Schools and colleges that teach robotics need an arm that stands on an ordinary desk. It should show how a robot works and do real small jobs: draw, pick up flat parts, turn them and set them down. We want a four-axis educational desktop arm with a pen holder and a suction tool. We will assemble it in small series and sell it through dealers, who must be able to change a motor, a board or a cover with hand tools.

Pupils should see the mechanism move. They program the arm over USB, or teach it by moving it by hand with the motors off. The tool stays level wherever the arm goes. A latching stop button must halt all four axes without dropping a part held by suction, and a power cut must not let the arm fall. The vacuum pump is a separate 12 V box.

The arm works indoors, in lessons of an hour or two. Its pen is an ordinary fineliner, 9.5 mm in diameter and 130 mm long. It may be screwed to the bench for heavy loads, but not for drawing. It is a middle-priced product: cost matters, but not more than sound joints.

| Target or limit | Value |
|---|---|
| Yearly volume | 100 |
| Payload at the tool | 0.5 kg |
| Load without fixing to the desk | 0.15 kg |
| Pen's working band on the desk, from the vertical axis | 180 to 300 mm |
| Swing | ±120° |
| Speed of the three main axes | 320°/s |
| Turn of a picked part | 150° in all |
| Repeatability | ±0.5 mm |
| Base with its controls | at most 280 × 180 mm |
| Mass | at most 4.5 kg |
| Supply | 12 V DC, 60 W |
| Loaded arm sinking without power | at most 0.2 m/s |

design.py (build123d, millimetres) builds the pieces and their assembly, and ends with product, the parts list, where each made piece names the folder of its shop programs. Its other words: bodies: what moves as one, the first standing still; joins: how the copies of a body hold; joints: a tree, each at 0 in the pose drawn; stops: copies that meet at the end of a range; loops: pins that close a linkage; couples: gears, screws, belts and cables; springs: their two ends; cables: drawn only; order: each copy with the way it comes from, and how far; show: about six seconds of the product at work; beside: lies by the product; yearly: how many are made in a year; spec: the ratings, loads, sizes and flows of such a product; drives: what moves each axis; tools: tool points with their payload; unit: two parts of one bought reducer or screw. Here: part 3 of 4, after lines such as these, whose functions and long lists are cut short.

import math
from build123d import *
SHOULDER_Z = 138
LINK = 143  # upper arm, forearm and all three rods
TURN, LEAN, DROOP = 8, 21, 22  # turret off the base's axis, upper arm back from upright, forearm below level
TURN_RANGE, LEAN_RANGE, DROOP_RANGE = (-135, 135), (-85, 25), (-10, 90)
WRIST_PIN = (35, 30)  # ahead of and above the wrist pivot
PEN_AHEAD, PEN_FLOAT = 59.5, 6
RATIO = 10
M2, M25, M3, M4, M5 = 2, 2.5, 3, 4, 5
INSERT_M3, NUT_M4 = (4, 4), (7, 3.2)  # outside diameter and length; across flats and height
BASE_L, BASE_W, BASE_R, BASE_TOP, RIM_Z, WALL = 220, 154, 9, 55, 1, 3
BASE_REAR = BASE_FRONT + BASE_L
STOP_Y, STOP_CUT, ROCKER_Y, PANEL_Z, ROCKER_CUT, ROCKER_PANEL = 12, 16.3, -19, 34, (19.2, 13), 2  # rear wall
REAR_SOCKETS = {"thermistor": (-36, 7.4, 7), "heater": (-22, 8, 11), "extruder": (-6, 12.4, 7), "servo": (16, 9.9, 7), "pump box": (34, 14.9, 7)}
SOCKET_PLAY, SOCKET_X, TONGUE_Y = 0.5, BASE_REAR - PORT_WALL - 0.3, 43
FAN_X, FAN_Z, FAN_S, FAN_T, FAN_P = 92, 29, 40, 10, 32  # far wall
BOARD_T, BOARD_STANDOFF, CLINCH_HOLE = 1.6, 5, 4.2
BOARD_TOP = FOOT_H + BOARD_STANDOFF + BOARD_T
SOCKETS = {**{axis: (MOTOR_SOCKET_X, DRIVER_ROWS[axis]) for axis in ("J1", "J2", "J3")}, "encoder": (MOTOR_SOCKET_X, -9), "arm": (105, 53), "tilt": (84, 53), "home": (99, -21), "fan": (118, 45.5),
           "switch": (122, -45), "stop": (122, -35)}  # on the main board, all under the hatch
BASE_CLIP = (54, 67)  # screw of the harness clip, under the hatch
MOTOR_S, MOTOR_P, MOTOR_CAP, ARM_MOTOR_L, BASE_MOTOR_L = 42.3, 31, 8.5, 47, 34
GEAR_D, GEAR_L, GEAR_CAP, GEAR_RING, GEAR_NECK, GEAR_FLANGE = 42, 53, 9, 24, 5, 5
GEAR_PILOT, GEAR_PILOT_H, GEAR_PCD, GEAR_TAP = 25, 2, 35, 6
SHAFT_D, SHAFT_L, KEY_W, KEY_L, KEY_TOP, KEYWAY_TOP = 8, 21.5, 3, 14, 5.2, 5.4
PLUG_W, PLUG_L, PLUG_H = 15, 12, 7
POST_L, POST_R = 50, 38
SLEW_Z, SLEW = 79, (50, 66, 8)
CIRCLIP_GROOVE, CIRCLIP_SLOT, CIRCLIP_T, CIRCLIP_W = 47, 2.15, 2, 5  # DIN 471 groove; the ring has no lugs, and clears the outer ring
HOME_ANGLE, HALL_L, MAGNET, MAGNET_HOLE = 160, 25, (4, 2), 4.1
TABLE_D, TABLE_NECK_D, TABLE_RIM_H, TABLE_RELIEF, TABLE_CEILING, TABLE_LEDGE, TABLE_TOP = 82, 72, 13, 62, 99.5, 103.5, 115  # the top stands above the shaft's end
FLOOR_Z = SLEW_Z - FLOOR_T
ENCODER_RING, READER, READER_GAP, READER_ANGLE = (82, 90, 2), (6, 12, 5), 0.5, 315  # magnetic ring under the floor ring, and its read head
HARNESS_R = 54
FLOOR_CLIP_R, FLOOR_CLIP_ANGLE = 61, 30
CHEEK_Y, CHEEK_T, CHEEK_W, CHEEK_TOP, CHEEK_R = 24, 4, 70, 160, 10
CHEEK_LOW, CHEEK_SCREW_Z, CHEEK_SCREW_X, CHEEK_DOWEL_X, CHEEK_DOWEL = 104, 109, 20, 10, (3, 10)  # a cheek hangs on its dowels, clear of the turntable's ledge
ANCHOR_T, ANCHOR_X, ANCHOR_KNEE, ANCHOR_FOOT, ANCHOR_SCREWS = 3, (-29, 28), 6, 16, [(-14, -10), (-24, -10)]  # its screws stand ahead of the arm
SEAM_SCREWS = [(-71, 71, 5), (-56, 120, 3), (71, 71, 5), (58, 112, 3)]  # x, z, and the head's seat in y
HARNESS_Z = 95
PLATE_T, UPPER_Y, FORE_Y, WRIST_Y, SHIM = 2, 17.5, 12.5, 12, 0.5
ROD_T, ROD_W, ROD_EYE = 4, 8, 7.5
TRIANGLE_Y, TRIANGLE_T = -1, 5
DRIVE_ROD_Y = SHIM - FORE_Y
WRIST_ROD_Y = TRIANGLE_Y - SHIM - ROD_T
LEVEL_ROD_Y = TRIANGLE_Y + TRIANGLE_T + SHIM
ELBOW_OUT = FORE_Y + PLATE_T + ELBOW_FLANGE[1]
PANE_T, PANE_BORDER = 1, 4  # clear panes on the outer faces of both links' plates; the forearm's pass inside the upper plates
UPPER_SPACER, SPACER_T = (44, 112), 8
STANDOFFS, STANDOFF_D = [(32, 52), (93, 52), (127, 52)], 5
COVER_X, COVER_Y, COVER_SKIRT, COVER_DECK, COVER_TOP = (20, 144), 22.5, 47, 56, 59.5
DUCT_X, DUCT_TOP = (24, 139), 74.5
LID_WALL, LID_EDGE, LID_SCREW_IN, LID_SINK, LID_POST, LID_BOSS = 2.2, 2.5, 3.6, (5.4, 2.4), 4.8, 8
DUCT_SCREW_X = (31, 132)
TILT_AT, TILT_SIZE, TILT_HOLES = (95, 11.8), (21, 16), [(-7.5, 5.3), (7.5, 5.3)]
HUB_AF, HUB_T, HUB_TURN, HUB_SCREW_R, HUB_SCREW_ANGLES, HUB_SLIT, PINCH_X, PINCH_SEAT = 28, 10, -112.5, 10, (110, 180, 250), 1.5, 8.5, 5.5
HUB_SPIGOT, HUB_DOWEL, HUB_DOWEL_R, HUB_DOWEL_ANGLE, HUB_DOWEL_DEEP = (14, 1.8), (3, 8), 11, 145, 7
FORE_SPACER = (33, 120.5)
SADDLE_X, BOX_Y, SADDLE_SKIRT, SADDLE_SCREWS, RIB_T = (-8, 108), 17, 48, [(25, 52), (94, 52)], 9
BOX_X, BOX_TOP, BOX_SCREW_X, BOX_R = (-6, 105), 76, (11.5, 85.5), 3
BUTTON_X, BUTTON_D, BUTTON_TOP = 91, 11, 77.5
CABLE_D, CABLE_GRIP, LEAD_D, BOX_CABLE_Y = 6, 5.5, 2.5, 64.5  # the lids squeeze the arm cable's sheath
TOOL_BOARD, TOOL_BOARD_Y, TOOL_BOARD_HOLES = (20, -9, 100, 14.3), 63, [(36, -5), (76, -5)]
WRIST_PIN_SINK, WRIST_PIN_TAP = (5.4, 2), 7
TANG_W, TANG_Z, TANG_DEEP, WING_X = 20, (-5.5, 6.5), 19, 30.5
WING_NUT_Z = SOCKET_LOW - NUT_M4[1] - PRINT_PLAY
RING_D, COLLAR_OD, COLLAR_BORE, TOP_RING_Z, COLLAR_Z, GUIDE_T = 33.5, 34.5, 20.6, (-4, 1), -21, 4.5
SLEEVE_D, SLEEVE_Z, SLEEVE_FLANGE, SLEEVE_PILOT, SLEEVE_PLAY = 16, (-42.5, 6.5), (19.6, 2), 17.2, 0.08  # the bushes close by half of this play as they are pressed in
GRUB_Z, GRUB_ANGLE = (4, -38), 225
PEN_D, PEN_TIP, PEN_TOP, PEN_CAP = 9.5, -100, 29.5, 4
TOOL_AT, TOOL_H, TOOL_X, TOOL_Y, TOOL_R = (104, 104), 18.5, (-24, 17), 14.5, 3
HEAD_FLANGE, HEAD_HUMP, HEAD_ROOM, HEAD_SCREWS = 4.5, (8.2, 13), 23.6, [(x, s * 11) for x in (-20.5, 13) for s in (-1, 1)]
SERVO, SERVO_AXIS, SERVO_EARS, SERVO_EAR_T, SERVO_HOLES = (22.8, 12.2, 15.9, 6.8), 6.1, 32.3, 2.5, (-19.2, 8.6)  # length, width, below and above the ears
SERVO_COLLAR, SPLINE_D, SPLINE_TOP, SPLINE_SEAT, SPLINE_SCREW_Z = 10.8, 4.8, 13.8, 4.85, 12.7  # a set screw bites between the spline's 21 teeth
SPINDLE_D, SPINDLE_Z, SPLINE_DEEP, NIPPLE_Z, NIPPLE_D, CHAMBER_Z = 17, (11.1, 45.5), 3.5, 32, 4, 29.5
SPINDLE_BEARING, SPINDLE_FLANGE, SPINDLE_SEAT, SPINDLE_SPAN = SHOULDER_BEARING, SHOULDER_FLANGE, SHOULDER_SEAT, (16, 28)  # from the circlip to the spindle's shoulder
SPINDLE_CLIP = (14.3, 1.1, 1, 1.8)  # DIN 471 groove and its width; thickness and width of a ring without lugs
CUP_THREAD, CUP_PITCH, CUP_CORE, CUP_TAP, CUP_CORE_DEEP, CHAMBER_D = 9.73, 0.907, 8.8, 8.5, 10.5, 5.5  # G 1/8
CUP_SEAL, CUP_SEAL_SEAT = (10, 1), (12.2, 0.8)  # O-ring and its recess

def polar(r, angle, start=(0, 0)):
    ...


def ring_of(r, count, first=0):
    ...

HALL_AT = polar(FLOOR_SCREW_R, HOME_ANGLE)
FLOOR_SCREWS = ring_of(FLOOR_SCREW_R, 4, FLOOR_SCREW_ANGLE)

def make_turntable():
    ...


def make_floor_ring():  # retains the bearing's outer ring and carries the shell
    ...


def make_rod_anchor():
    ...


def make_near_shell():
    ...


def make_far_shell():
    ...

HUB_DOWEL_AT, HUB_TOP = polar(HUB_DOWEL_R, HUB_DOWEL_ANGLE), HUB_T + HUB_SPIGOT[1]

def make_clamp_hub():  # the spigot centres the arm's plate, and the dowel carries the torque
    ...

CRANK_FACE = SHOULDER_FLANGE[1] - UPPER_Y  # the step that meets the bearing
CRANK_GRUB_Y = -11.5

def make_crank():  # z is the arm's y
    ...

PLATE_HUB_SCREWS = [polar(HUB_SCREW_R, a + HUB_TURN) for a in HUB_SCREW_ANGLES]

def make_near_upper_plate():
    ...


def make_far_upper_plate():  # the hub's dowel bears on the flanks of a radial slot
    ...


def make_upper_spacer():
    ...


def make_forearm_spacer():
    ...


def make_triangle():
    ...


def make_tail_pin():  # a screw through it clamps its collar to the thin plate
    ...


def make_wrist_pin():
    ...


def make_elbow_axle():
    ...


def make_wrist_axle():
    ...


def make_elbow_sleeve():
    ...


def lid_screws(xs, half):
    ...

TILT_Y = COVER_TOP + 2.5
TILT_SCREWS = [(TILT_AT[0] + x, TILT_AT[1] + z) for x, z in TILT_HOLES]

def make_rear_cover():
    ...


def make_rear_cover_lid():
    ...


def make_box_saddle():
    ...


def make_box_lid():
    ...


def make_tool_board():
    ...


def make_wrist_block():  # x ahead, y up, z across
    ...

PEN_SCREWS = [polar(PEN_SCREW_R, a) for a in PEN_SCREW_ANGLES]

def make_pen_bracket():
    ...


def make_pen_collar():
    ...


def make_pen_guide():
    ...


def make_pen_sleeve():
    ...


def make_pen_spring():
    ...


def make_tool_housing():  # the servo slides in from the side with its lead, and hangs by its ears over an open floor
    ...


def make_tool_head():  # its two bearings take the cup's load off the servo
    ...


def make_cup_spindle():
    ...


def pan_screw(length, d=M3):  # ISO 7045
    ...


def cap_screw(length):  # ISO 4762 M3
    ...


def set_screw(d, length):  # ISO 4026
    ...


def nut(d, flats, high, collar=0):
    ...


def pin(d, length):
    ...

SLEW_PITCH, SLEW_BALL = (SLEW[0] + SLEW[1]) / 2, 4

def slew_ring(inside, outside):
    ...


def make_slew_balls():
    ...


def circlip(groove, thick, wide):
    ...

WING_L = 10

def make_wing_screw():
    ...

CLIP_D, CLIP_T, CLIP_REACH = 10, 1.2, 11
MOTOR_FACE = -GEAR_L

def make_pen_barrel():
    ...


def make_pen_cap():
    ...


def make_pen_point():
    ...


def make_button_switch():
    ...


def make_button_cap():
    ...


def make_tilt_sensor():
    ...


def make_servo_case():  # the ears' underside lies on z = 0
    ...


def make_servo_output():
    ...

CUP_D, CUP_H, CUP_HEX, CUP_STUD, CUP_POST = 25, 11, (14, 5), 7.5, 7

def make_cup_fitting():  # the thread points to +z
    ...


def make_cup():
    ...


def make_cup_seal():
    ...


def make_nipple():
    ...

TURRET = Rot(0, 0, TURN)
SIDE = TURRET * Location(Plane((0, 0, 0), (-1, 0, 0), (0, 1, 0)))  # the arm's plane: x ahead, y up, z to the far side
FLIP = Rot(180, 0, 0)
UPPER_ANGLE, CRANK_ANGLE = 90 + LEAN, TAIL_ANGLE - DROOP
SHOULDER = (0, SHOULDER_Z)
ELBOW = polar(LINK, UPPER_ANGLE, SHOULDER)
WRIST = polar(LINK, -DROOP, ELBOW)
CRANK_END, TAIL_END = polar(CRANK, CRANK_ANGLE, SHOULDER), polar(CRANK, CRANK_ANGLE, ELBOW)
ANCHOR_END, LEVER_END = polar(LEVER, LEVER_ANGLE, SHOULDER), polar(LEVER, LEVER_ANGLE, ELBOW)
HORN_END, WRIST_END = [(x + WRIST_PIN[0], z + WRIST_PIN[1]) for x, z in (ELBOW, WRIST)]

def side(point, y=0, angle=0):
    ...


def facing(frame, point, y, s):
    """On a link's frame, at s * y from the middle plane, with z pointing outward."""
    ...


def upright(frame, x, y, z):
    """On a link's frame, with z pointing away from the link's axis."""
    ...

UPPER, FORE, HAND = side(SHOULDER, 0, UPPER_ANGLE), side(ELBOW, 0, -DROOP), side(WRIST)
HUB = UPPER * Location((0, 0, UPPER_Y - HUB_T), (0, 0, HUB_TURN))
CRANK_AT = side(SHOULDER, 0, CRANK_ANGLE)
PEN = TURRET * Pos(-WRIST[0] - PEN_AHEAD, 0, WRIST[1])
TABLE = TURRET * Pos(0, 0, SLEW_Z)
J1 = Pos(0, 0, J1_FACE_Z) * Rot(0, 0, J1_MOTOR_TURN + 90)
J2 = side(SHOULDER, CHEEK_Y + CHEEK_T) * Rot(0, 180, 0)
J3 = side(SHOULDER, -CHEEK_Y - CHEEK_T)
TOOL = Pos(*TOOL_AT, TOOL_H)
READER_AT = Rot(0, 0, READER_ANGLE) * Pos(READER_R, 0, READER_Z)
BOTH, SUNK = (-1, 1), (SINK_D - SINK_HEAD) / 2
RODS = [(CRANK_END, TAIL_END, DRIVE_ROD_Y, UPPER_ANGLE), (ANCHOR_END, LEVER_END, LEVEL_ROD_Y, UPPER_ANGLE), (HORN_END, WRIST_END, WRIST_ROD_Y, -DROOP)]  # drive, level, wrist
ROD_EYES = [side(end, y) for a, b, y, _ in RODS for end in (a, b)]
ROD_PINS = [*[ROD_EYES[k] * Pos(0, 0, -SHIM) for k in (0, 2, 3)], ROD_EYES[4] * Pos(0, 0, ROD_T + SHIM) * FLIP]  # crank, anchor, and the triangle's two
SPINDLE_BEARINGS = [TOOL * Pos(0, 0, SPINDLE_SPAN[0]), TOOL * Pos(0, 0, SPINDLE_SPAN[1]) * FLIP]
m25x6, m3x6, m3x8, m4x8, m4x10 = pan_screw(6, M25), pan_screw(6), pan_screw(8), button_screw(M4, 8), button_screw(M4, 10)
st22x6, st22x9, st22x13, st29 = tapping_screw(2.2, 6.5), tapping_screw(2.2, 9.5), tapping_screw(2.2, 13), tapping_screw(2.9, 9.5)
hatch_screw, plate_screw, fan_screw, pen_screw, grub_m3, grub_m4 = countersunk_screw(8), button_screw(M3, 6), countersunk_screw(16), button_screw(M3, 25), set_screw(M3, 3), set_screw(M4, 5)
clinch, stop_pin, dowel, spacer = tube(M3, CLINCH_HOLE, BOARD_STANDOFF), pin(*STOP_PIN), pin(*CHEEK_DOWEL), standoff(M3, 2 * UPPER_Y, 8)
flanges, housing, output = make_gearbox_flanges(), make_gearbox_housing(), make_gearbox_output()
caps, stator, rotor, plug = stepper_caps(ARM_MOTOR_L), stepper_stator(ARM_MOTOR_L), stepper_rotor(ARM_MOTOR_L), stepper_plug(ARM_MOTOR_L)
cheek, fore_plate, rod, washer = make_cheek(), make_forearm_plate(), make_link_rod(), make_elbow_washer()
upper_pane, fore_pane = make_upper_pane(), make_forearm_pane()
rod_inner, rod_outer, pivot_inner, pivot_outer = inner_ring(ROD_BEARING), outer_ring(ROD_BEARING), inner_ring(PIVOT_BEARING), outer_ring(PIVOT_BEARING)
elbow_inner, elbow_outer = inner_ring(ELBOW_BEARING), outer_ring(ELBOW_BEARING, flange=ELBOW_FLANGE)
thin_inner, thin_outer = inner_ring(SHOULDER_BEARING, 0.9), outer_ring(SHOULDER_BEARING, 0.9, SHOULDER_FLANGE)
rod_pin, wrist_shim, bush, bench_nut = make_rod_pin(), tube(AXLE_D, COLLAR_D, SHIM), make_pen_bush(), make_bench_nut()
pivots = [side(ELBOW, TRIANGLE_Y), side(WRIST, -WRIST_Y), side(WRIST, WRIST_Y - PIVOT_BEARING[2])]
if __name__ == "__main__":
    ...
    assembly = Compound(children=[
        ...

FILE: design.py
        TABLE * slew_ring(SLEW[0], SLEW_PITCH - 2.4),  # Turret bearing inner ring-1
        TABLE * slew_ring(SLEW_PITCH + 2.4, SLEW[1]),  # Turret bearing outer ring-1
        TABLE * make_slew_balls(),  # Turret bearing balls-1
        Pos(0, 0, SLEW_Z + SLEW[2]) * circlip(CIRCLIP_GROOVE, CIRCLIP_T, CIRCLIP_W),  # Circlip-1
        TABLE * make_turntable(),  # Turntable-1
        TURRET * Pos(0, -KEY_TOP - 5, CHEEK_SCREW_Z) * Rot(90, 0, 0) * grub_m4,  # Key screw-1
        TURRET * Pos(0, 0, FLOOR_Z) * make_floor_ring(),  # Floor ring-1
        *[TURRET * Pos(x, y, FLOOR_Z) * FLIP * m4x10 for x, y in FLOOR_SCREWS],  # Floor screw
        TURRET * Pos(*HALL_AT, FLOOR_Z) * pin(*MAGNET),  # Home magnet-1
        TURRET * Pos(0, 0, TABLE_TOP) * make_rod_anchor(),  # Rod anchor-1
        *[TURRET * Pos(x, y, TABLE_TOP + ANCHOR_T) * m4x10 for x, y in ANCHOR_SCREWS],  # Anchor screw
        *[place * cheek for place in (J2, J3)],  # Cheek
        *[facing(SIDE, (t * CHEEK_DOWEL_X, CHEEK_SCREW_Z), CHEEK_Y + CHEEK_T - CHEEK_DOWEL[1], s) * dowel for s in (1, -1) for t in BOTH],  # Cheek dowel
        *[facing(SIDE, (t * CHEEK_SCREW_X, CHEEK_SCREW_Z), CHEEK_Y + CHEEK_T, s) * m4x10 for s in (1, -1) for t in BOTH],  # Cheek screw
        *[place * flanges for place in (J2, J3)],  # Arm gearbox flanges
        *[place * housing for place in (J2, J3)],  # Arm gearbox housing
        side(SHOULDER, CHEEK_Y + CHEEK_T, UPPER_ANGLE + HUB_TURN + 180) * FLIP * output,  # Arm gearbox output-1
        side(SHOULDER, -CHEEK_Y - CHEEK_T, CRANK_ANGLE + 180) * output,  # Arm gearbox output-2
        *[place * caps for place in (J2, J3)],  # Arm motor caps
        *[place * stator for place in (J2, J3)],  # Arm motor stator
        *[place * rotor for place in (J2, J3)],  # Arm motor rotor
        *[place * plug for place in (J2, J3)],  # Arm motor plug
        TURRET * make_near_shell(),  # Near shell-1
        TURRET * make_far_shell(),  # Far shell-1
        *[TURRET * Pos(x, seat, z) * Rot(-90, 0, 0) * st22x9 for x, z, seat in SEAM_SCREWS],  # Seam screw
        HUB * make_clamp_hub(),  # Clamp hub-1
        HUB * Pos(PINCH_X, PINCH_SEAT, HUB_T / 2) * Rot(-90, 0, 0) * cap_screw(12),  # Pinch screw-1
        HUB * Pos(*HUB_DOWEL_AT, HUB_T + PLATE_T - HUB_DOWEL[1]) * pin(*HUB_DOWEL),  # Hub dowel-1
        *[facing(UPPER, p, UPPER_Y + PLATE_T, 1) * m3x8 for p in PLATE_HUB_SCREWS],  # Hub screw
        CRANK_AT * make_crank(),  # Crank-1
        CRANK_AT * Pos(-KEY_TOP - 5, 0, CRANK_GRUB_Y) * Rot(0, -90, 0) * grub_m4,  # Key screw-2
        facing(UPPER, (0, 0), -CRANK_FACE, -1) * thin_inner,  # Shoulder bearing inner ring-1
        facing(UPPER, (0, 0), -CRANK_FACE, -1) * thin_outer,  # Shoulder bearing outer ring-1
        UPPER * Pos(0, 0, -UPPER_Y - PLATE_T) * make_near_upper_plate(),  # Near upper plate-1
        UPPER * Pos(0, 0, UPPER_Y) * make_far_upper_plate(),  # Far upper plate-1
        *[UPPER * Pos(0, 0, z) * upper_pane for z in (-UPPER_Y - PLATE_T - PANE_T, UPPER_Y + PLATE_T)],  # Upper pane
        UPPER * make_upper_spacer(),  # Upper spacer-1
        *[facing(UPPER, (x, 0), UPPER_Y + PLATE_T, s) * st29 for s in BOTH for x in UPPER_SPACER],  # Upper spacer screw
        *[UPPER * Pos(x, y, -UPPER_Y) * spacer for x, y in STANDOFFS],  # Arm standoff
        UPPER * make_rear_cover(),  # Rear cover-1
        *[facing(UPPER, p, UPPER_Y + PLATE_T, s) * m3x8 for s in BOTH for p in STANDOFFS],  # Cover screw
        UPPER * make_rear_cover_lid(),  # Rear cover lid-1
        *[upright(UPPER, x, DUCT_TOP - LID_SINK[1], z) * st22x13 for x, z in lid_screws(DUCT_SCREW_X, COVER_Y)],  # Rear lid screw
        upright(UPPER, TILT_AT[0], TILT_Y, TILT_AT[1]) * make_tilt_sensor(),  # Tilt sensor-1
        *[upright(UPPER, x, TILT_Y + BOARD_T, z) * st22x6 for x, z in TILT_SCREWS],  # Sensor screw
        side(ELBOW) * make_elbow_axle(),  # Elbow axle-1
        side(ELBOW, TRIANGLE_Y + TRIANGLE_T) * make_elbow_sleeve(),  # Elbow sleeve-1
        *[facing(SIDE, ELBOW, ELBOW_OUT, s) * washer for s in BOTH],  # Elbow washer
        *[facing(SIDE, ELBOW, UPPER_Y + PLATE_T, s) * m3x8 for s in BOTH],  # Elbow screw
        *[facing(SIDE, ELBOW, ELBOW_OUT, s) * FLIP * elbow_inner for s in BOTH],  # Elbow bearing inner ring
        *[facing(SIDE, ELBOW, ELBOW_OUT, s) * FLIP * elbow_outer for s in BOTH],  # Elbow bearing outer ring
        *[place * pivot_inner for place in pivots],  # Pivot bearing inner ring
        *[place * pivot_outer for place in pivots],  # Pivot bearing outer ring
        side(ELBOW, TRIANGLE_Y) * make_triangle(),  # Triangle-1
        *[side(start, y, angle) * rod for start, _, y, angle in RODS],  # Link rod
        *[place * rod_inner for place in ROD_EYES],  # Rod bearing inner ring
        *[place * rod_outer for place in ROD_EYES],  # Rod bearing outer ring
        *[place * rod_pin for place in ROD_PINS],  # Rod pin
        *[place * Pos(0, 0, SHIM + ROD_T) * m25x6 for place in ROD_PINS],  # Rod screw
        side(TAIL_END, -FORE_Y) * make_tail_pin(),  # Tail pin-1
        facing(SIDE, TAIL_END, FORE_Y + PLATE_T, -1) * pan_screw(12, M25),  # Tail screw-1
        ROD_EYES[1] * Pos(0, 0, ROD_T) * nut(M25, 5, 2, 2.75),  # Tail nut-1
        *[FORE * Pos(0, 0, z) * fore_plate for z in (-FORE_Y - PLATE_T, FORE_Y)],  # Forearm plate
        *[FORE * Pos(0, 0, z) * fore_pane for z in (-FORE_Y - PLATE_T - PANE_T, FORE_Y + PLATE_T)],  # Forearm pane
        FORE * make_forearm_spacer(),  # Forearm spacer-1
        *[facing(FORE, (x, 0), FORE_Y + PLATE_T, s) * st29 for s in BOTH for x in FORE_SPACER],  # Forearm spacer screw
        FORE * make_box_saddle(),  # Box saddle-1
        *[facing(FORE, p, FORE_Y + PLATE_T, s) * st22x6 for s in BOTH for p in SADDLE_SCREWS],  # Saddle screw
        FORE * make_box_lid(),  # Box lid-1
        *[upright(FORE, x, BOX_TOP - LID_SINK[1], z) * st22x13 for x, z in lid_screws(BOX_SCREW_X, BOX_Y)],  # Box lid screw
        upright(FORE, 0, TOOL_BOARD_Y, 0) * make_tool_board(),  # Tool board-1
        *[upright(FORE, x, TOOL_BOARD_Y + BOARD_T, z) * st22x6 for x, z in TOOL_BOARD_HOLES],  # Tool board screw
        upright(FORE, BUTTON_X, TOOL_BOARD_Y + BOARD_T, 0) * make_button_switch(),  # Teach button-1
        upright(FORE, BUTTON_X, TOOL_BOARD_Y + BOARD_T, 0) * make_button_cap(),  # Teach button cap-1
        HAND * make_wrist_axle(),  # Wrist axle-1
        *[facing(SIDE, WRIST, WRIST_Y, s) * wrist_shim for s in BOTH],  # Wrist shim
        *[facing(SIDE, WRIST, FORE_Y + PLATE_T, s) * m3x8 for s in BOTH],  # Wrist screw
        HAND * make_wrist_block(),  # Wrist block-1
        HAND * Pos(*WRIST_PIN) * make_wrist_pin(),  # Wrist pin-1
        *[facing(HAND, WRIST_PIN, WRIST_Y - WRIST_PIN_SINK[1], s) * m25x6 for s in BOTH],  # Wrist pin screw
        upright(HAND, WING_X, WING_NUT_Z, 0) * nut(M4, *NUT_M4),  # Wing screw nut-1
        upright(HAND, WING_X, TANG_Z[0] - WING_L, 0) * FLIP * Rot(0, 0, 30) * make_wing_screw(),  # Wing screw-1
        PEN * make_pen_bracket(),  # Pen bracket-1
        PEN * Pos(0, 0, COLLAR_Z) * make_pen_collar(),  # Pen collar-1
        PEN * Pos(0, 0, COLLAR_Z - GUIDE_T) * make_pen_guide(),  # Pen guide-1
        *[PEN * place * bush for place in (Pos(0, 0, TOP_RING_Z[0]), Pos(0, 0, COLLAR_Z) * FLIP)],  # Pen bush
        *[PEN * Pos(x, y, COLLAR_Z - GUIDE_T) * FLIP * pen_screw for x, y in PEN_SCREWS],  # Collar screw
        PEN * Pos(0, 0, COLLAR_Z + SLEEVE_FLANGE[1]) * make_pen_spring(),  # Pen spring-1
        PEN * make_pen_sleeve(),  # Pen sleeve-1
        *[PEN * Rot(0, 0, GRUB_ANGLE) * Pos(PEN_D / 2 + 3, 0, z) * Rot(0, 90, 0) * grub_m3 for z in GRUB_Z],  # Pen set screw
        PEN * make_pen_barrel(),  # Pen barrel-1
        PEN * make_pen_cap(),  # Pen cap-1
        PEN * make_pen_point(),  # Pen point-1
        TOOL * make_tool_housing(),  # Tool housing-1
        TOOL * make_servo_case(),  # Servo case-1
        TOOL * make_servo_output(),  # Servo output-1
        *[TOOL * Pos(x, 0, SERVO_EAR_T) * st22x9 for x in SERVO_HOLES],  # Servo screw
        TOOL * make_tool_head(),  # Tool head-1
        *[TOOL * Pos(x, y, HEAD_FLANGE) * st22x9 for x, y in HEAD_SCREWS],  # Head screw
        *[place * thin_inner for place in SPINDLE_BEARINGS],  # Spindle bearing inner ring
        *[place * thin_outer for place in SPINDLE_BEARINGS],  # Spindle bearing outer ring
        TOOL * make_cup_spindle(),  # Cup spindle-1
        TOOL * Pos(0, 0, SPINDLE_SPAN[0] - SPINDLE_CLIP[2]) * circlip(SPINDLE_CLIP[0], *SPINDLE_CLIP[2:]),  # Spindle circlip-1
        TOOL * Pos(SPLINE_D / 2 + 4, 0, SPLINE_SCREW_Z) * Rot(0, 90, 0) * set_screw(M2, 4),  # Spline screw-1
        TOOL * Pos(CHAMBER_D / 2 + 0.25, 0, NIPPLE_Z) * Rot(0, 90, 0) * make_nipple(),  # Hose nipple-1
        TOOL * Pos(0, 0, SPINDLE_Z[1] - CUP_SEAL_SEAT[1] / 2) * make_cup_seal(),  # Cup seal-1
        TOOL * Pos(0, 0, SPINDLE_Z[1]) * FLIP * make_cup_fitting(),  # Cup fitting-1
        TOOL * Pos(0, 0, SPINDLE_Z[1]) * FLIP * make_cup(),  # Suction cup-1
    ])


# ---------------------------------------------------------------- Product
def at(frame, x=0, y=0, z=0):
    return [round(v, 4) for v in (frame * Pos(x, y, z)).position]


def way(frame, x, y, z):
    return [round(v, 6) for v in ((frame * Pos(x, y, z)).position - frame.position).normalized()]


def copies(name, *numbers):
    return [f"{name}-{n}" for n in numbers]


def every(name, count):
    return copies(name, *range(1, count + 1))


def one(*names):
    return [f"{name}-1" for name in names]


def bearing(name, *numbers):
    return copies(f"{name} bearing inner ring", *numbers) + copies(f"{name} bearing outer ring", *numbers)


def drive(name, n):
    return [f"{name} {part}-{n}" for part in ("gearbox flanges", "gearbox housing", "gearbox output", "motor caps", "motor stator", "motor rotor", "motor plug")]


def made(name, material, finish, **more):
    return {name: {"folder": name.lower().replace(" ", "_"), "material": material, "finish": finish, **more}}


def standard(size, *names, **more):
    return {name: {"bought": size, **more} for name in names}


def unit(name, parts):
    """parts: piece name -> material, finish, grams and, if it has any, threads."""
    return {piece: {"bought": name, "material": material, "finish": finish, "grams": grams, **({"threads": list(threads)} if threads else {})} for piece, (material, finish, grams, *threads) in parts.items()}


def thread(male, d, pitch, start, end):
    return {"male": male, "d": d, "pitch": pitch, "from": list(start), "to": list(end)}


def geared_stepper(name, length, rating, stator, rotor):
    taps = [thread(False, M4, 0.7, (x, y, 0), (x, y, -GEAR_TAP)) for x, y in ring_of(GEAR_PCD / 2, 4)]
    return unit(f"NEMA 17 stepper motor 42 x {length}, {rating}, with planetary gearbox {RATIO}:1, 4 N m rated, 8 N m peak", {
        f"{name} gearbox flanges": ("aluminium", "aluminium", 62, *taps), f"{name} gearbox housing": ("steel", "black paint", 100), f"{name} gearbox output": ("steel", "ground steel", 68),
        f"{name} motor caps": ("die-cast aluminium", "aluminium", 53), f"{name} motor stator": ("laminated steel", "black paint", stator), f"{name} motor rotor": ("steel", "ground steel", rotor),
        f"{name} motor plug": ("pa66", "white plastic", 1)})


WHITE, BRIGHT, STEEL = "white plastic", "aluminium", "stainless steel"
SHEET, BAR = "aluminium 5052-H32", "aluminium 6061-T6"
PIECES = {
    **{k: v for name in ("Base shell", "Hatch", "Near shell", "Far shell", "Upper spacer", "Forearm spacer", "Rear cover", "Rear cover lid", "Box saddle", "Box lid", "Wrist block", "Pen collar", "Tool housing",
                       "Tool head", "Encoder bracket")
       for k, v in made(name, "PA12", WHITE).items()},
    **{k: v for name in ("Near upper plate", "Far upper plate", "Forearm plate", "Link rod", "Triangle") for k, v in made(name, SHEET, "grey anodised aluminium").items()},
    **{k: v for name in ("Pedestal", "Turntable", "Clamp hub", "Crank", "Pen bracket", "Pen guide", "Cup spindle") for k, v in made(name, BAR, BRIGHT).items()},
    **{k: v for name in ("Elbow axle", "Wrist axle", "Elbow sleeve", "Elbow washer", "Rod pin", "Tail pin", "Wrist pin") for k, v in made(name, "stainless steel 303", STEEL).items()},
    **made("Floor ring", SHEET, BRIGHT), **made("Cheek", SHEET, "black"), **made("Pen sleeve", BAR, "grey anodised aluminium"),
    **made("Bottom plate", "mild steel S235", "zinc steel"), **made("Rod anchor", SHEET, BRIGHT), **made("Pen bush", "PTFE", WHITE),
    **made("Pen spring", "stainless steel 304", STEEL), **made("Main board", "FR4", "green"), **made("Tool board", "FR4", "green"),
    **made("Upper pane", "polycarbonate", "clear plastic"), **made("Forearm pane", "polycarbonate", "clear plastic"),
    **standard("ISO7045 M3x6", "Board screw", "Clip screw"), **standard("ISO7045 M3x8", "Hub screw", "Elbow screw", "Wrist screw", "Cover screw", "Encoder screw"),
    **standard("ISO7045 M2.5x6", "Rod screw", "Wrist pin screw"), **standard("ISO7045 M2.5x12", "Tail screw"), **standard("ISO10642 M3x16", "Fan screw"),
    **standard("ISO7380 M3x6", "Bottom screw"), **standard("ISO7380 M3x25", "Collar screw", finish="zinc steel"), **standard("ISO7380 M4x8", "Gearbox screw", finish="zinc steel"),
    **standard("ISO7380 M4x10", "Lower post screw", "Upper post screw", "Floor screw", "Anchor screw", "Cheek screw"),
    **standard("ISO10642 M3x8", "Hatch screw", finish="blackened steel"), **standard("ISO4762 M3x12", "Pinch screw"),
    **standard("ISO4026 M4x5", "Key screw", finish="blackened steel"), **standard("ISO4026 M3x3", "Pen set screw", finish="blackened steel"),
    **standard("ISO4026 M2x4", "Spline screw", finish="blackened steel"),
    **standard("TAPPING 2.2x6.5", "Sensor screw", "Tool board screw", "Saddle screw"), **standard("TAPPING 2.2x9.5", "Seam screw", "Servo screw", "Head screw"), **standard("TAPPING 2.2x13", "Box lid screw", "Rear lid screw"),
    **standard("TAPPING 2.9x9.5", "Upper spacer screw", "Forearm spacer screw"), **standard("ORING 10x1", "Cup seal"),
    **standard("INSERT M3x4", "Hatch insert", "Pillar insert"), **standard("CLINCH M4", "Bench nut"), **standard("ISO4032 M4", "Wing screw nut"), **standard("STANDOFF M3x5", "Clinch standoff"),

    **standard("ISO4032 M3", "Fan nut"), **standard("ISO10511 M2.5", "Tail nut"), **standard("ISO4035 M5", "Home switch nut"),
    **standard("ISO2338 5x18", "Stop pin"), **standard("ISO2338 3x10", "Cheek dowel"), **standard("ISO2338 3x8", "Hub dowel"), **standard("MAGNET 4x2", "Home magnet"),
    **unit("self-adhesive rubber ring foot 14 x 3, bore 4.5", {"Foot": ("rubber", "dark grey rubber", 0.45)}),
    **standard("BEARING 686", "Pivot bearing inner ring", "Pivot bearing outer ring"),
    **unit("ball bearing 694ZZ, 4 x 11 x 4, 0.35 kN static", {"Rod bearing inner ring": ("bearing steel", "ground steel", 0.5), "Rod bearing outer ring": ("bearing steel", "ground steel", 1.2)}),
    **unit("flanged ball bearing F686ZZ, 6 x 13 x 5, 0.44 kN static", {"Elbow bearing inner ring": ("bearing steel", "ground steel", 0.9), "Elbow bearing outer ring": ("bearing steel", "ground steel", 2.1)}),
    **unit("flanged ball bearing F6702ZZ, 15 x 21 x 4", {f"{name} bearing {ring} ring": ("bearing steel", "ground steel", grams) for name in ("Shoulder", "Spindle") for ring, grams in (("inner", 1.4), ("outer", 2.4))}),
    **unit("thin section bearing 50 x 66 x 8, four-point, 5 kN", {"Turret bearing inner ring": ("bearing steel", "ground steel", 25.4), "Turret bearing outer ring": ("bearing steel", "ground steel", 29.2),
                                                                  "Turret bearing balls": ("steel balls in a brass cage", "brass", 7.8)}),
    **standard("shaft circlip without lugs 50 x 2, groove 47 x 2.15", "Circlip", material="spring steel", finish="blackened spring steel", grams=12, flexible=True),
    **standard("shaft circlip without lugs 15 x 1, groove 14.3 x 1.1", "Spindle circlip", material="spring steel", finish="blackened spring steel", grams=0.7, flexible=True),
    **unit("shim ring 6 x 8 x 0.5, steel", {"Wrist shim": ("steel strip, cold rolled", "steel", 0.09)}),
    **unit("hexagon standoff M4 x 50, female-female, 7 across flats, brass", {"Post": ("brass", "brass", 16, thread(False, M4, 0.7, (0, 0, 0), (0, 0, 10)), thread(False, M4, 0.7, (0, 0, POST_L), (0, 0, POST_L - 10)))}),
    **unit("aluminium round spacer M3 x 35, threaded, outside 5, black", {"Arm standoff": ("aluminium", "black", 1.5, thread(False, M3, 0.5, (0, 0, 0), (0, 0, 8)),
                                                                                          thread(False, M3, 0.5, (0, 0, 2 * UPPER_Y), (0, 0, 2 * UPPER_Y - 8)))}),
    **unit("small wing screw M4 x 10, 16 across, zinc steel", {"Wing screw": ("steel", "zinc steel", 2.2, thread(True, M4, 0.7, (0, 0, -WING_L), (0, 0, 0)))}),
    **unit("nylon P-clip 10 mm, 8 wide, M3, black", {"Harness clip": ("pa6", "black plastic", 0.7)}),
    **geared_stepper("Arm", ARM_MOTOR_L, "1.7 A, 0.52 N m", 215, 80), **geared_stepper("Base", BASE_MOTOR_L, "1.3 A, 0.26 N m", 120, 46),
    **unit("emergency stop button 16 mm, 30 mm head, twist release, 1 NC, 5 A", {
        "Stop button body": ("pa6", "black plastic", 5, thread(True, 16, 1, (0, 0, -9.5), (0, 0, -0.5))), "Stop button head": ("pa6", "red plastic", 6),
        "Stop button nut": ("pa6", "grey plastic", 1.5, thread(False, 16, 1, (0, 0, -WALL - 4), (0, 0, -WALL))), "Stop button contacts": ("pa6", "grey plastic", 5)}),
    **unit("snap-in rocker switch KCD1, single pole, 10 A", {"Power switch housing": ("pa66", "black plastic", 3), "Power switch rocker": ("pa66", "black plastic", 1)}),
    **unit("axial fan 40 x 40 x 10, 12 V, 1 W, 11 m3/h", {"Fan frame": ("pbt", "black plastic", 9.9), "Fan rotor": ("pbt", "dark grey plastic", 6.8)}),
    **unit("Hall switch M5 x 25, 5 V, open collector", {"Home switch": ("brass", "nickel", 4, thread(True, M5, 0.8, (0, 0, -HALL_L), (0, 0, 0)))}),
    **unit("multipole magnetic encoder ring 82 x 90 x 2, axial, 136 poles", {"Encoder ring": ("ferrite on a steel carrier", "dark grey plastic", 10)}),
    **unit("magnetic encoder read head 12 x 6 x 5 with lead, 3.3 V, quadrature, 128 counts a pole", {"Encoder head": ("epoxy", "black plastic", 1)}),
    **unit("tilt sensor module 21 x 16, three-axis accelerometer, I2C, 5 V", {"Tilt sensor": ("FR4", "blue plastic", 2)}),
    **unit("tact switch 12 x 12 with round cap, 12 V 50 mA", {"Teach button": ("pa66", "black plastic", 1), "Teach button cap": ("abs", "#f0400c plastic", 0.5)}),
    **unit("fineliner pen 9.5 x 130", {"Pen barrel": ("pp", "#464845 plastic", 7), "Pen cap": ("pp", "black plastic", 0.4), "Pen point": ("stainless steel", STEEL, 0.3)}),
    **unit("hobby servo micro 13 g, metal gears, 0.18 N m", {"Servo case": ("pa6, glass-filled", "black plastic", 12.7), "Servo output": ("brass", "brass", 0.7, thread(False, 2, 0.4, (0, 0, SPLINE_TOP), (0, 0, SPLINE_TOP - 4)))}),
    **unit("vacuum suction cup 25 mm, flat, nitrile, G1/8 male, 17 N", {"Cup fitting": ("brass", "nickel", 11.6, thread(True, CUP_THREAD, CUP_PITCH, (0, 0, 0), (0, 0, CUP_STUD))),
                                                                        "Suction cup": ("nitrile rubber", "black rubber", 1.6)}),
    **unit("press-in hose nipple, hose 4 mm, brass", {"Hose nipple": ("brass", "brass", 0.9)}),
}

WORLD = Location()
ZENITH, NADIR, FAR, NEAR = [0, 0, 1], [0, 0, -1], way(TURRET, 0, 1, 0), way(TURRET, 0, -1, 0)
AHEAD, BEHIND_ARM, OVER_FOREARM = way(TURRET, -1, 0, 0), way(UPPER, 0, 1, 0), way(FORE, 0, 1, 0)


def hinge(name, on, moves, point, y=0, **more):
    """A hinge across the arm; positive turns lean the arm forward and lower the forearm."""
    return {"name": name, "type": "hinge", "on": on, "moves": moves, "at": at(side(point, y)), "axis": NEAR, **more}


def put(names, start, travel):
    return {"put": names, "from": start, "travel": travel}


def group(name, first, *steps):
    return {"group": name, "steps": [{"put": first}, *steps]}


def rod_group(name, n):
    return group(name, copies("Link rod", n), put(bearing("Rod", 2 * n - 1), FAR, 10), put(bearing("Rod", 2 * n), FAR, 10))


def side_drive_group(name, n, inward):
    return group(name, drive("Arm", n), put(copies("Cheek", n), inward, 30), put(copies("Gearbox screw", *range(4 * n + 1, 4 * n + 5)), inward, 15))


def cable(d, finish, *runs):
    """runs: body, frame, then points (x, y, z) along the way, the first and last of a cable with their direction."""
    through = []
    for body, frame, *points in runs:
        through += [[body, at(frame, *p[:3]), *([way(frame, *p[3:])] if p[3:] else [])] for p in points]
    return {"d": d, "finish": finish, "through": through}


ORDER = [
    group("bottom", one("Bottom plate"), put(every("Clinch standoff", 7), NADIR, 10), put(every("Bench nut", 4), ZENITH, 10), put(every("Foot", 4), NADIR, 10),
          put(one("Main board"), ZENITH, 20), put(every("Board screw", 6), ZENITH, 15)),
    group("shell", one("Base shell"), put(every("Hatch insert", 6), ZENITH, 10), put(every("Pillar insert", 6), NADIR, 15),
          put(one("Fan frame", "Fan rotor"), NADIR, 55), put(every("Fan screw", 4), [0, 1, 0], 20), put(every("Fan nut", 4), [0, -1, 0], 8),
          put(one("Stop button body", "Stop button head"), [1, 0, 0], 15), put(one("Stop button nut"), [-1, 0, 0], 10), put(one("Stop button contacts"), [-1, 0, 0], 10),
          put(one("Power switch housing", "Power switch rocker"), [1, 0, 0], 25)),
    group("floor", one("Floor ring"), put(one("Home magnet"), NADIR, 10), put(one("Encoder ring"), NADIR, 10)),
    group("table", one("Turntable"), put(copies("Stop pin", 3), NADIR, 15), put(copies("Cheek dowel", 1, 2), FAR, 15), put(copies("Cheek dowel", 3, 4), NEAR, 15)),
    group("slew", one("Pedestal"), put(copies("Stop pin", 1, 2), ZENITH, 15), put(one("Home switch"), NADIR, 25), put(one("Home switch nut"), ZENITH, 15),
          put(one("Encoder bracket"), ZENITH, 15), put(every("Encoder screw", 2), ZENITH, 15), put(one("Encoder head"), ZENITH, 15),
          put(drive("Base", 1), NADIR, 65), put(every("Gearbox screw", 4), ZENITH, 15), put(every("Post", 4), NADIR, 15), put(every("Upper post screw", 4), ZENITH, 15),
          put(["@floor"], ZENITH, 60), put(bearing("Turret", 1) + one("Turret bearing balls"), ZENITH, 40), put(one("Circlip"), ZENITH, 30), put(["@table"], ZENITH, 40),
          put(every("Floor screw", 4), NADIR, 30), put(one("Key screw"), NEAR, 25)),
    rod_group("drive rod", 1), rod_group("level rod", 2), rod_group("wrist rod", 3),
    group("crank", one("Crank"), put(one("Rod pin"), FAR, 10), put(["@drive rod"], FAR, 15), put(one("Rod screw"), FAR, 15)),
    group("anchor", one("Rod anchor"), put(copies("Rod pin", 2), FAR, 10), put(["@level rod"], FAR, 10), put(copies("Rod screw", 2), FAR, 15)),
    group("wrist", one("Wrist block"), {"put": one("Wing screw nut"), "path": [[0, 0, 4], [20 * v for v in AHEAD]]},
          put(bearing("Pivot", 2), NEAR, 10), put(one("Wrist axle"), FAR, 30), put(bearing("Pivot", 3), FAR, 10), put(one("Wrist shim"), NEAR, 10), put(copies("Wrist shim", 2), FAR, 10)),
    group("levelling", one("Triangle"), put(bearing("Pivot", 1), FAR, 10), put(copies("Rod pin", 3), FAR, 10), put(copies("Rod pin", 4), NEAR, 10), put(["@anchor"], FAR, 10), put(copies("Rod screw", 3), FAR, 15),
          put(["@wrist rod"], NEAR, 10), put(copies("Rod screw", 4), NEAR, 15), put(["@wrist"], way(HAND, 1, -1, 0), 40), put(one("Wrist pin"), NEAR, 25),
          put(one("Wrist pin screw"), NEAR, 15), put(copies("Wrist pin screw", 2), FAR, 15)),
    group("far forearm plate", copies("Forearm plate", 2), put(bearing("Elbow", 2), FAR, 10), put(copies("Forearm pane", 2), FAR, 10)),
    group("tool board", one("Tool board"), put(one("Teach button", "Teach button cap"), OVER_FOREARM, 15)),
    group("forearm", one("Forearm plate"), put(bearing("Elbow", 1), NEAR, 10), put(one("Forearm pane"), NEAR, 10), put(one("Tail pin"), FAR, 10), put(one("Forearm spacer"), FAR, 10), put(copies("Forearm spacer screw", 1, 2), NEAR, 15),
          put(["@crank"], FAR, 40), put(one("Tail screw"), NEAR, 15), put(one("Tail nut"), FAR, 15), put(one("Elbow axle"), FAR, 35), put(["@levelling"], FAR, 35), put(one("Elbow sleeve"), FAR, 20),
          put(one("Wrist screw"), NEAR, 15), put(["@far forearm plate"], FAR, 15), put(copies("Forearm spacer screw", 3, 4) + copies("Wrist screw", 2), FAR, 15),
          put(one("Box saddle"), OVER_FOREARM, 20), put(copies("Saddle screw", 1, 2), NEAR, 15), put(copies("Saddle screw", 3, 4), FAR, 15),
          put(["@tool board"], OVER_FOREARM, 20), put(every("Tool board screw", 2), OVER_FOREARM, 15), put(one("Box lid"), OVER_FOREARM, 25), put(every("Box lid screw", 4), OVER_FOREARM, 20)),
    group("near upper plate", one("Near upper plate"), put(bearing("Shoulder", 1), FAR, 10), put(one("Upper pane"), NEAR, 10)),
    group("hub", one("Clamp hub"), put(one("Hub dowel"), FAR, 10)),
    group("far upper plate", one("Far upper plate"), put(["@hub"], NEAR, 10), put(every("Hub screw", 3), FAR, 15), put(copies("Upper pane", 2), FAR, 10)),
    group("rear cover", one("Rear cover"), put(every("Arm standoff", 3), FAR, 45)),
    group("arm", ["@forearm"], put(one("Elbow washer"), NEAR, 10), put(["@near upper plate"], NEAR, 15), put(one("Elbow screw"), NEAR, 15),
          put(one("Upper spacer"), FAR, 40), put(copies("Upper spacer screw", 1, 2), NEAR, 15), put(copies("Elbow washer", 2), FAR, 10),
          put(["@far upper plate"], FAR, 25), put(copies("Upper spacer screw", 3, 4) + copies("Elbow screw", 2), FAR, 15),
          put(["@rear cover"], BEHIND_ARM, 20), put(copies("Cover screw", 1, 2, 3), NEAR, 15), put(copies("Cover screw", 4, 5, 6), FAR, 15),
          put(one("Tilt sensor"), BEHIND_ARM, 15), put(every("Sensor screw", 2), BEHIND_ARM, 15), put(one("Rear cover lid"), BEHIND_ARM, 20), put(every("Rear lid screw", 4), BEHIND_ARM, 15)),
    side_drive_group("far drive", 1, NEAR), side_drive_group("near drive", 2, FAR),
    group("pen guide", one("Pen guide"), put(copies("Pen bush", 2), ZENITH, 10)),
    group("pen holder", one("Pen bracket"), put(one("Pen bush"), NADIR, 10), put(one("Pen collar"), NADIR, 10), put(one("Pen spring"), NADIR, 25), put(one("Pen sleeve"), NADIR, 35), put(["@pen guide"], NADIR, 30),
          put(every("Collar screw", 3), NADIR, 30), put(one("Pen barrel", "Pen cap", "Pen point"), ZENITH, 115), put(every("Pen set screw", 2), way(TURRET, *polar(1, GRUB_ANGLE), 0), 10)),
    {"put": ["@bottom"]}, put(["@shell"], ZENITH, 60), put(every("Bottom screw", 6), NADIR, 15), put(["@slew"], ZENITH, 60), put(every("Lower post screw", 4), NADIR, 15),
    # The far drive's shaft seats the arm; the near drive's shaft finds the crank before its cheek meets the dowels.
    put(["@far drive"], FAR, 30), put(copies("Cheek screw", 1, 2), FAR, 15), put(["@arm"], NEAR, 60), put(one("Pinch screw"), way(HUB, 0, 1, 0), 20), put(every("Anchor screw", 2), ZENITH, 15),
    put(["@near drive"], NEAR, 30), put(copies("Cheek screw", 3, 4), NEAR, 15), put(copies("Key screw", 2), way(CRANK_AT, -1, 0, 0), 10),
    # The leads are laid and plugged in while turret and hatch are open, and the clips close round them.
    put(copies("Harness clip", 2), ZENITH, 15), put(copies("Clip screw", 2), ZENITH, 15), {"put": one("Harness clip"), "path": [[0, 0, 20], [0, -10, 0], [28, 0, 0], [0, 0, 35]]}, put(one("Clip screw"), ZENITH, 55),
    put(one("Near shell"), NEAR, 135), put(one("Far shell"), FAR, 135), put(every("Seam screw", 4), FAR, 30), put(one("Hatch"), ZENITH, 20), put(every("Hatch screw", 6), ZENITH, 20),
    put(["@pen holder"], AHEAD, 25), put(one("Wing screw"), NADIR, 15),
    group("tool head", one("Tool head"), put(bearing("Spindle", 1), NADIR, 25), put(bearing("Spindle", 2), ZENITH, 10), put(one("Cup spindle"), ZENITH, 20), put(one("Spindle circlip"), NADIR, 20),
          put(one("Hose nipple"), [1, 0, 0], 10), put(one("Cup seal"), ZENITH, 5), put(one("Cup fitting", "Suction cup"), ZENITH, 15)),
    group("suction tool", one("Tool housing"), put(one("Servo case", "Servo output"), [0, 1, 0], 25), put(every("Servo screw", 2), ZENITH, 15), put(["@tool head"], ZENITH, 20),
          put(every("Head screw", 4), ZENITH, 15), put(one("Spline screw"), [1, 0, 0], 15)),
    put(["@suction tool"], ZENITH, 20),
]


def harness(out, up):
    """The rolling loop from the base's clip, round the pedestal and up through the floor ring to the turret's clip; out and up: the cable's place in the bundle."""
    low, high = BOARD_TOP - BOARD_T + CLIP_D / 2 + CLIP_T, SLEW_Z + CLIP_D / 2 + CLIP_T

    def place(angle, r, z, slope):
        along, rise = polar(1, slope)
        turn = angle - math.degrees(up * rise / r)
        return (*polar(r + out, turn), z + up * along, *polar(along, turn + 90), rise)

    clip = (BASE_CLIP[0], BASE_CLIP[1] - CLIP_REACH + out, low + up, -1, 0, 0)
    return [("base", WORLD, clip, *[place(*p) for p in ((100, 56, low, 0), (126, HARNESS_R, low, 0), (152, HARNESS_R, 15, 5), (180, HARNESS_R, 41, 90))]),
            ("turret", TURRET, *[place(*p) for p in ((144, HARNESS_R, 66, 178), (118, HARNESS_R, 67, 178), (88, HARNESS_R, 76, 155), (60, 52, 84.5, 175), (FLOOR_CLIP_ANGLE, FLOOR_CLIP_R - CLIP_REACH, high, 180))])]


def socket(name, *points, shift=0):
    """A run in the base that rises from a socket of the main board."""
    x, y = SOCKETS[name]
    return ("base", WORLD, (x + shift, y, BOARD_TOP + 6, 0, 0, 1), *points)


def motor_lead(s):
    """Out through the notch under a side motor, and along it to its plug."""
    plug_y, plug_z = CHEEK_Y + CHEEK_T + GEAR_L + ARM_MOTOR_L - 7, SHOULDER_Z - MOTOR_S / 2 - PLUG_H
    return (12, s * 35, 104), (0, s * 46, 111, -0.2, s, 0.3), (0, s * 66, 114), (0, s * 96, 110.5), (0, s * (plug_y - 9), plug_z - 2), (0, s * plug_y, plug_z + 1, 0, s, 0.8)


SERVO_SOCKET_Y = REAR_SOCKETS["servo"][0]
CABLES = [
    cable(CABLE_D, "black rubber", socket("arm", (87, 57, 33.5, -1, 0.1, 0)), *harness(2, 0),
          ("turret", TURRET, (64.5, -2, HARNESS_Z + 1.5, 1, -0.8, 0.1), (90, -15, 96.5), (118, -23, 97), (146, -20, 105), (160, -8, 124, 0, 0.5, 1), (136, 0, 142, -1, 0, 0.2)),
          ("upper arm", UPPER, (47, 74, -1, 0.7, -0.7, 0), (76, 63.5, -1, 1, 0, 0), (DUCT_X[1], COVER_TOP + CABLE_GRIP / 2, 0, 1, 0, 0), (178, 72, 0, 1, 0.3, 0)),
          ("forearm", FORE, (-141, 28, 0, -0.55, 1, 0), (-140, 59, 0, 0.8, 1, 0), (-110, 70.5, 0), (-70, 69, 0), (-34, 64, 0), (BOX_X[0], BOX_CABLE_Y, 0, 1, 0, 0), (TOOL_BOARD[0] + 1, TOOL_BOARD_Y + 4, 1, 1, 0, 0))),
    cable(LEAD_D, "black rubber", socket("tilt", (75, 52, 24.5, -1, 0, 0)), *harness(-2.4, 2.8),
          ("turret", TURRET, (53, 5, 85), (64.5, -3, HARNESS_Z - 3, 1, -0.6, 0.3), (90, -15, 92), (119, -23, 92.5), (148.5, -20, 101), (164.5, -8, 124, 0, 0.5, 1), (137, 3, 146, -1, 0, 0.2)),
          ("upper arm", UPPER, (50, 75, 5, 0.7, -0.7, 0), (70, 67, 6), (TILT_AT[0] - 4, TILT_Y + 4, TILT_AT[1] - 5, 1, 0, 0))),
    cable(LEAD_D, "red plastic", socket("J2", (78, 46, 28, -1, 0.6, 0), (66, 52, 21)), *harness(-2.4, -2.8), ("turret", TURRET, (47, 9, 96, 0, -0.6, 1), (43, 12, 108, -0.4, 1, 0), (30, 32, 103), *motor_lead(1))),
    cable(LEAD_D, "black plastic", socket("J3", (78, 35, 30, -1, 1.4, 0), (66, 50, 25)), *harness(-3.7, 0), ("turret", TURRET, (46, -4, 86), (38, -27, 92), (24, -35, 99), *motor_lead(-1))),
    cable(LEAD_D, "black plastic", socket("J1", (74, 10, 28, -1, 0.3, 0), (54, 20, 24), (36, 30, 15)), ("base", J1, (0, 1 - MOTOR_S / 2 - PLUG_H, MOTOR_FACE - BASE_MOTOR_L + 7, 0, 1, 0))),
    cable(LEAD_D, "grey plastic", socket("home", (89, -17, 28, -1, 0.5, 0.3), (60, 12, 38), (30, 35, 40), (0, 45, 38), (-28, 33, 34), (*HALL_AT, FLOOR_Z - 2 - HALL_L, 0, 0, 1))),
    cable(LEAD_D, "grey plastic", socket("encoder", (76, -10, 28, -1, -0.2, 0.3), (52, -15, 38)), ("base", READER_AT, (1.5, 16, -12, 0, 0, 1), (0, READER[1] / 2, READER[2] / 2, 0, -1, 0))),
    *[cable(1.2, f"{colour} plastic", socket("fan", (120 + 1.25 * s, 57, FAN_Z + s), (FAN_X + FAN_S / 2, BASE_W / 2 - WALL - 6, FAN_Z + s, -1, 0, 0), shift=s)) for s, colour in zip(BOTH, ("red", "black"))],
    *[cable(2, "red plastic", socket("stop", (108, -24, PANEL_Z + 2 * s), (99 - 2 * s, -2 + 4 * s, PANEL_Z), (BASE_REAR - 33, STOP_Y + 4.4 * s, PANEL_Z, 1, 0, 0), shift=4 * s)) for s in BOTH],
    *[cable(2, "red plastic", socket("switch", (112, -38, 40 + 2 * s), (105 - 2 * s, -24 + 3 * s, 38), (BASE_REAR - 19, ROCKER_Y + 3.5 + 3.5 * s, PANEL_Z, 1, 0, 0), shift=2.75 * s)) for s in BOTH],
    # The servo's lead is 250 long, which also reaches from the wrist to the tool board.
    *[cable(1.2, f"{colour} plastic", ("base", WORLD, (SOCKET_X - 4, SERVO_SOCKET_Y + 2.5 * k, BOARD_TOP + 3, 1, 0, 0), (175, SERVO_SOCKET_Y + 3 + 1.3 * k, 3), (218 - 1.3 * k, 62, 1, 0, 1, 0), (180, 110 - 1.3 * k, 1, -1, 0, 0)),
            ("base", TOOL, (TOOL_X[1] + 2, -1.3 * k, 4 - SERVO[2], -1, 0, 0), (SERVO_AXIS, -1.3 * k, 4 - SERVO[2], -1, 0, 0))) for k, colour in zip((-1, 0, 1), ("brown", "red", "orange"))],
]


def pen_at(turn, reach, height, seconds, roll, pressed=0):
    ahead, up = reach - PEN_AHEAD, height - PEN_TIP - pressed - SHOULDER_Z
    line, fold = math.degrees(math.atan2(up, ahead)), math.degrees(math.acos(math.hypot(ahead, up) / (2 * LINK)))
    return {"move": {"J1 turret": turn - TURN, "J2 shoulder": round(UPPER_ANGLE - line - fold, 2), "J3 forearm crank": round(fold - line - DROOP, 2), "J4 tool roll": roll, "pen float": pressed}, "seconds": seconds}


SHOW = [pen_at(40, 220, 25, 1.3, 90), pen_at(40, 220, 0.3, 0.3, 90, 2), pen_at(-30, 220, 0.3, 1, -90, 2), *[pen_at(-30, reach, 0.3, 0.15, -90, 2) for reach in (235, 250, 265)],
        pen_at(40, 265, 0.3, 1, 90, 2), *[pen_at(40, reach, 0.3, 0.15, 90, 2) for reach in (250, 235, 220)], pen_at(40, 220, 25, 0.3, 90),
        {"move": {"J1 turret": 0, "J2 shoulder": 0, "J3 forearm crank": 0, "J4 tool roll": 0}, "seconds": 1.2}]

product = {
    "name": "Four-axis educational desktop arm",
    "yearly": 100,
    "pieces": PIECES,
    "bodies": {
        "base": one("Base shell"),
        "turret": one("Turntable", "Floor ring", "Home magnet", "Encoder ring", "Key screw", "Base gearbox output", "Turret bearing outer ring", "Turret bearing balls", "Rod anchor", "Near shell", "Far shell")
        + copies("Stop pin", 3) + copies("Harness clip", 2) + copies("Clip screw", 2) + every("Floor screw", 4) + every("Anchor screw", 2) + every("Cheek", 2) + every("Cheek dowel", 4) + every("Cheek screw", 4)
        + every("Seam screw", 4) + copies("Gearbox screw", *range(5, 13)) + [c for part in ("gearbox flanges", "gearbox housing", "motor caps", "motor stator", "motor plug") for c in every(f"Arm {part}", 2)]
        + copies("Rod bearing inner ring", 3) + copies("Rod pin", 2) + copies("Rod screw", 2),
        "upper arm": one("Near upper plate", "Far upper plate", "Upper spacer", "Clamp hub", "Pinch screw", "Hub dowel", "Arm gearbox output", "Shoulder bearing outer ring", "Rear cover", "Rear cover lid", "Tilt sensor",
                         "Elbow axle", "Elbow sleeve", "Pivot bearing inner ring")
        + every("Hub screw", 3) + every("Upper spacer screw", 4) + every("Arm standoff", 3) + every("Cover screw", 6) + every("Rear lid screw", 4) + every("Sensor screw", 2)
        + every("Elbow washer", 2) + every("Elbow screw", 2) + every("Elbow bearing inner ring", 2) + every("Upper pane", 2),
        "forearm": one("Forearm spacer", "Box saddle", "Box lid", "Tool board", "Teach button", "Teach button cap", "Wrist axle", "Tail pin", "Tail screw", "Tail nut")
        + every("Forearm plate", 2) + every("Forearm spacer screw", 4) + every("Saddle screw", 4) + every("Box lid screw", 4) + every("Tool board screw", 2) + every("Elbow bearing outer ring", 2)
        + every("Wrist shim", 2) + every("Wrist screw", 2) + copies("Pivot bearing inner ring", 2, 3) + copies("Rod bearing inner ring", 2) + every("Forearm pane", 2),
        "wrist": one("Wrist block", "Wrist pin", "Wing screw", "Wing screw nut", "Pen bracket", "Pen collar", "Pen guide", "Pen spring")
        + every("Wrist pin screw", 2) + every("Pen bush", 2) + every("Collar screw", 3) + copies("Pivot bearing outer ring", 2, 3) + copies("Rod bearing inner ring", 6),
        "pen": one("Pen sleeve", "Pen barrel", "Pen cap", "Pen point") + every("Pen set screw", 2),
        "crank": one("Crank", "Shoulder bearing inner ring", "Rod bearing inner ring", "Rod pin", "Rod screw") + copies("Arm gearbox output", 2) + copies("Key screw", 2),
        "drive rod": copies("Link rod", 1) + copies("Rod bearing outer ring", 1, 2),
        "level rod": copies("Link rod", 2) + copies("Rod bearing outer ring", 3, 4),
        "wrist rod": copies("Link rod", 3) + copies("Rod bearing outer ring", 5, 6),
        "triangle": one("Triangle", "Pivot bearing outer ring") + copies("Rod bearing inner ring", 4, 5) + copies("Rod pin", 3, 4) + copies("Rod screw", 3, 4),
        "J1 rotor": one("Base motor rotor"), "J2 rotor": copies("Arm motor rotor", 1), "J3 rotor": copies("Arm motor rotor", 2),
        "cup": one("Servo output", "Cup spindle", "Spindle circlip", "Spline screw", "Hose nipple", "Cup seal", "Cup fitting", "Suction cup") + every("Spindle bearing inner ring", 2),
    },
    # The wrist's two shims slip over the ends of its axle, and the axle's screws clamp them.
    # Bearing rings and the nipple also take retaining compound, and machine screws at pivots, hubs, gearboxes and fan take threadlocker
    "joins": [
        *[[c, "Bottom plate-1", "press"] for c in every("Clinch standoff", 7) + every("Bench nut", 4)], *[[c, "Bottom plate-1", "glue"] for c in every("Foot", 4)],
        *[[c, "Base shell-1", "press"] for c in every("Hatch insert", 6) + every("Pillar insert", 6)], ["Power switch housing-1", "Base shell-1", "snap"],
        *[[c, "Pedestal-1", "press"] for c in copies("Stop pin", 1, 2)], ["Stop pin-3", "Turntable-1", "press"], ["Home magnet-1", "Floor ring-1", "glue"],
        *[[c, "Turntable-1", "press"] for c in every("Cheek dowel", 4)], ["Encoder ring-1", "Floor ring-1", "glue"], ["Encoder head-1", "Encoder bracket-1", "glue"], ["Hub dowel-1", "Clamp hub-1", "press"],
        *[[c, holder, "press"] for c, holder in zip(every("Rod pin", 4), one("Crank", "Rod anchor", "Triangle", "Triangle"))], ["Tail pin-1", "Forearm plate-1", "press"],
        ["Pen bush-1", "Pen bracket-1", "press"], ["Pen bush-2", "Pen guide-1", "press"],
        *[[f"Rod bearing outer ring-{n}", f"Link rod-{(n + 1) // 2}", "press"] for n in range(1, 7)], *[[f"Elbow bearing outer ring-{n}", f"Forearm plate-{n}", "press"] for n in (1, 2)],
        ["Turret bearing inner ring-1", "Pedestal-1", "press"], ["Turret bearing outer ring-1", "Turntable-1", "press"],
        ["Shoulder bearing outer ring-1", "Near upper plate-1", "press"], ["Pivot bearing outer ring-1", "Triangle-1", "press"],
        *[[c, "Wrist block-1", "press"] for c in copies("Pivot bearing outer ring", 2, 3)], *[[c, "Tool head-1", "press"] for c in every("Spindle bearing outer ring", 2)],
        ["Clamp hub-1", "Arm gearbox output-1", "clamp"], ["Teach button-1", "Tool board-1", "solder"], ["Hose nipple-1", "Cup spindle-1", "press"],
        *[[c, plate, "glue"] for c, plate in zip(every("Upper pane", 2) + every("Forearm pane", 2), one("Near upper plate", "Far upper plate") + every("Forearm plate", 2))],
    ],
    "joints": [
        {"name": "J1 turret", "type": "hinge", "on": "base", "moves": "turret", "at": [0, 0, SLEW_Z + SLEW[2] / 2], "axis": ZENITH, "range": [a - TURN for a in TURN_RANGE]},
        # The controller also keeps the angle inside the elbow between 43 and 153 degrees, which couples the next two ranges
        hinge("J2 shoulder", "turret", "upper arm", SHOULDER, range=[LEAN - a for a in LEAN_RANGE[::-1]]),
        hinge("J3 forearm crank", "turret", "crank", SHOULDER, -FORE_Y, range=[a - DROOP for a in DROOP_RANGE], after={"J2 shoulder": LEAN + 45}),
        # J4 works at the wrist, where the suction tool takes the pen holder's place; with the tool parked it stands on "base"
        {"name": "J4 tool roll", "type": "hinge", "on": "base", "moves": "cup", "at": at(TOOL, z=sum(SPINDLE_SPAN) / 2), "axis": ZENITH, "range": [-90, 90]},
        hinge("elbow", "upper arm", "forearm", ELBOW), hinge("wrist", "forearm", "wrist", WRIST), hinge("triangle", "upper arm", "triangle", ELBOW, TRIANGLE_Y + TRIANGLE_T / 2),
        hinge("drive rod", "crank", "drive rod", CRANK_END, DRIVE_ROD_Y + ROD_T / 2), hinge("level rod", "turret", "level rod", ANCHOR_END, LEVEL_ROD_Y + ROD_T / 2),
        hinge("wrist rod", "triangle", "wrist rod", HORN_END, WRIST_ROD_Y + ROD_T / 2),
        {"name": "pen float", "type": "slide", "on": "wrist", "moves": "pen", "at": at(PEN, z=COLLAR_Z), "axis": ZENITH, "range": [0, PEN_FLOAT]},
        {"name": "J1 rotor", "type": "hinge", "on": "base", "moves": "J1 rotor", "at": at(J1, z=MOTOR_FACE), "axis": ZENITH},
        hinge("J2 rotor", "turret", "J2 rotor", SHOULDER, CHEEK_Y + CHEEK_T + GEAR_L), hinge("J3 rotor", "turret", "J3 rotor", SHOULDER, -CHEEK_Y - CHEEK_T - GEAR_L),
    ],
    "loops": [{"between": [a, b], "at": at(side(point, y + ROD_T / 2)), "axis": NEAR}
              for a, b, point, y in (("drive rod", "forearm", TAIL_END, DRIVE_ROD_Y), ("level rod", "triangle", LEVER_END, LEVEL_ROD_Y), ("wrist rod", "wrist", WRIST_END, WRIST_ROD_Y))],
    "couples": [{"follows": rotor, "drive": joint, "ratio": RATIO, "between": [f"{name} motor rotor-{n}", f"{name} gearbox output-{n}"], "unit": True}
                for rotor, joint, name, n in (("J1 rotor", "J1 turret", "Base", 1), ("J2 rotor", "J2 shoulder", "Arm", 1), ("J3 rotor", "J3 forearm crank", "Arm", 2))],
    "stops": [{"joint": "pen float", "at": 0, "between": ["Pen sleeve-1", "Pen bush-2"]}, {"joint": "pen float", "at": PEN_FLOAT, "between": ["Pen sleeve-1", "Pen bush-1"]}],
    "springs": [{"copy": "Pen spring-1", "from": ["pen", at(PEN, z=COLLAR_Z + SLEEVE_FLANGE[1])], "to": ["wrist", at(PEN, z=TOP_RING_Z[0])]}],
    # Microstepped holding torque times 10 at 96 %: rated with the motor's own current as the sine's crest, peak with 1.8 A (J1) and 2.2 A.
    "drives": [
        {"joint": "J1 turret", "by": one("Base motor stator", "Base motor rotor"), "rated": 1.75, "peak": 2.4, "speed": 320},
        {"joint": "J2 shoulder", "by": ["Arm motor stator-1", "Arm motor rotor-1"], "rated": 3.5, "peak": 4.5, "speed": 320},
        {"joint": "J3 forearm crank", "by": ["Arm motor stator-2", "Arm motor rotor-2"], "rated": 3.5, "peak": 4.5, "speed": 320},
        {"joint": "J4 tool roll", "by": one("Servo case", "Servo output"), "rated": 0.06, "peak": 0.18, "speed": 480},
    ],
    "tools": [{"on": "Pen bracket-1", "at": at(PEN, z=PEN_TIP), "payload_kg": 0.5}],
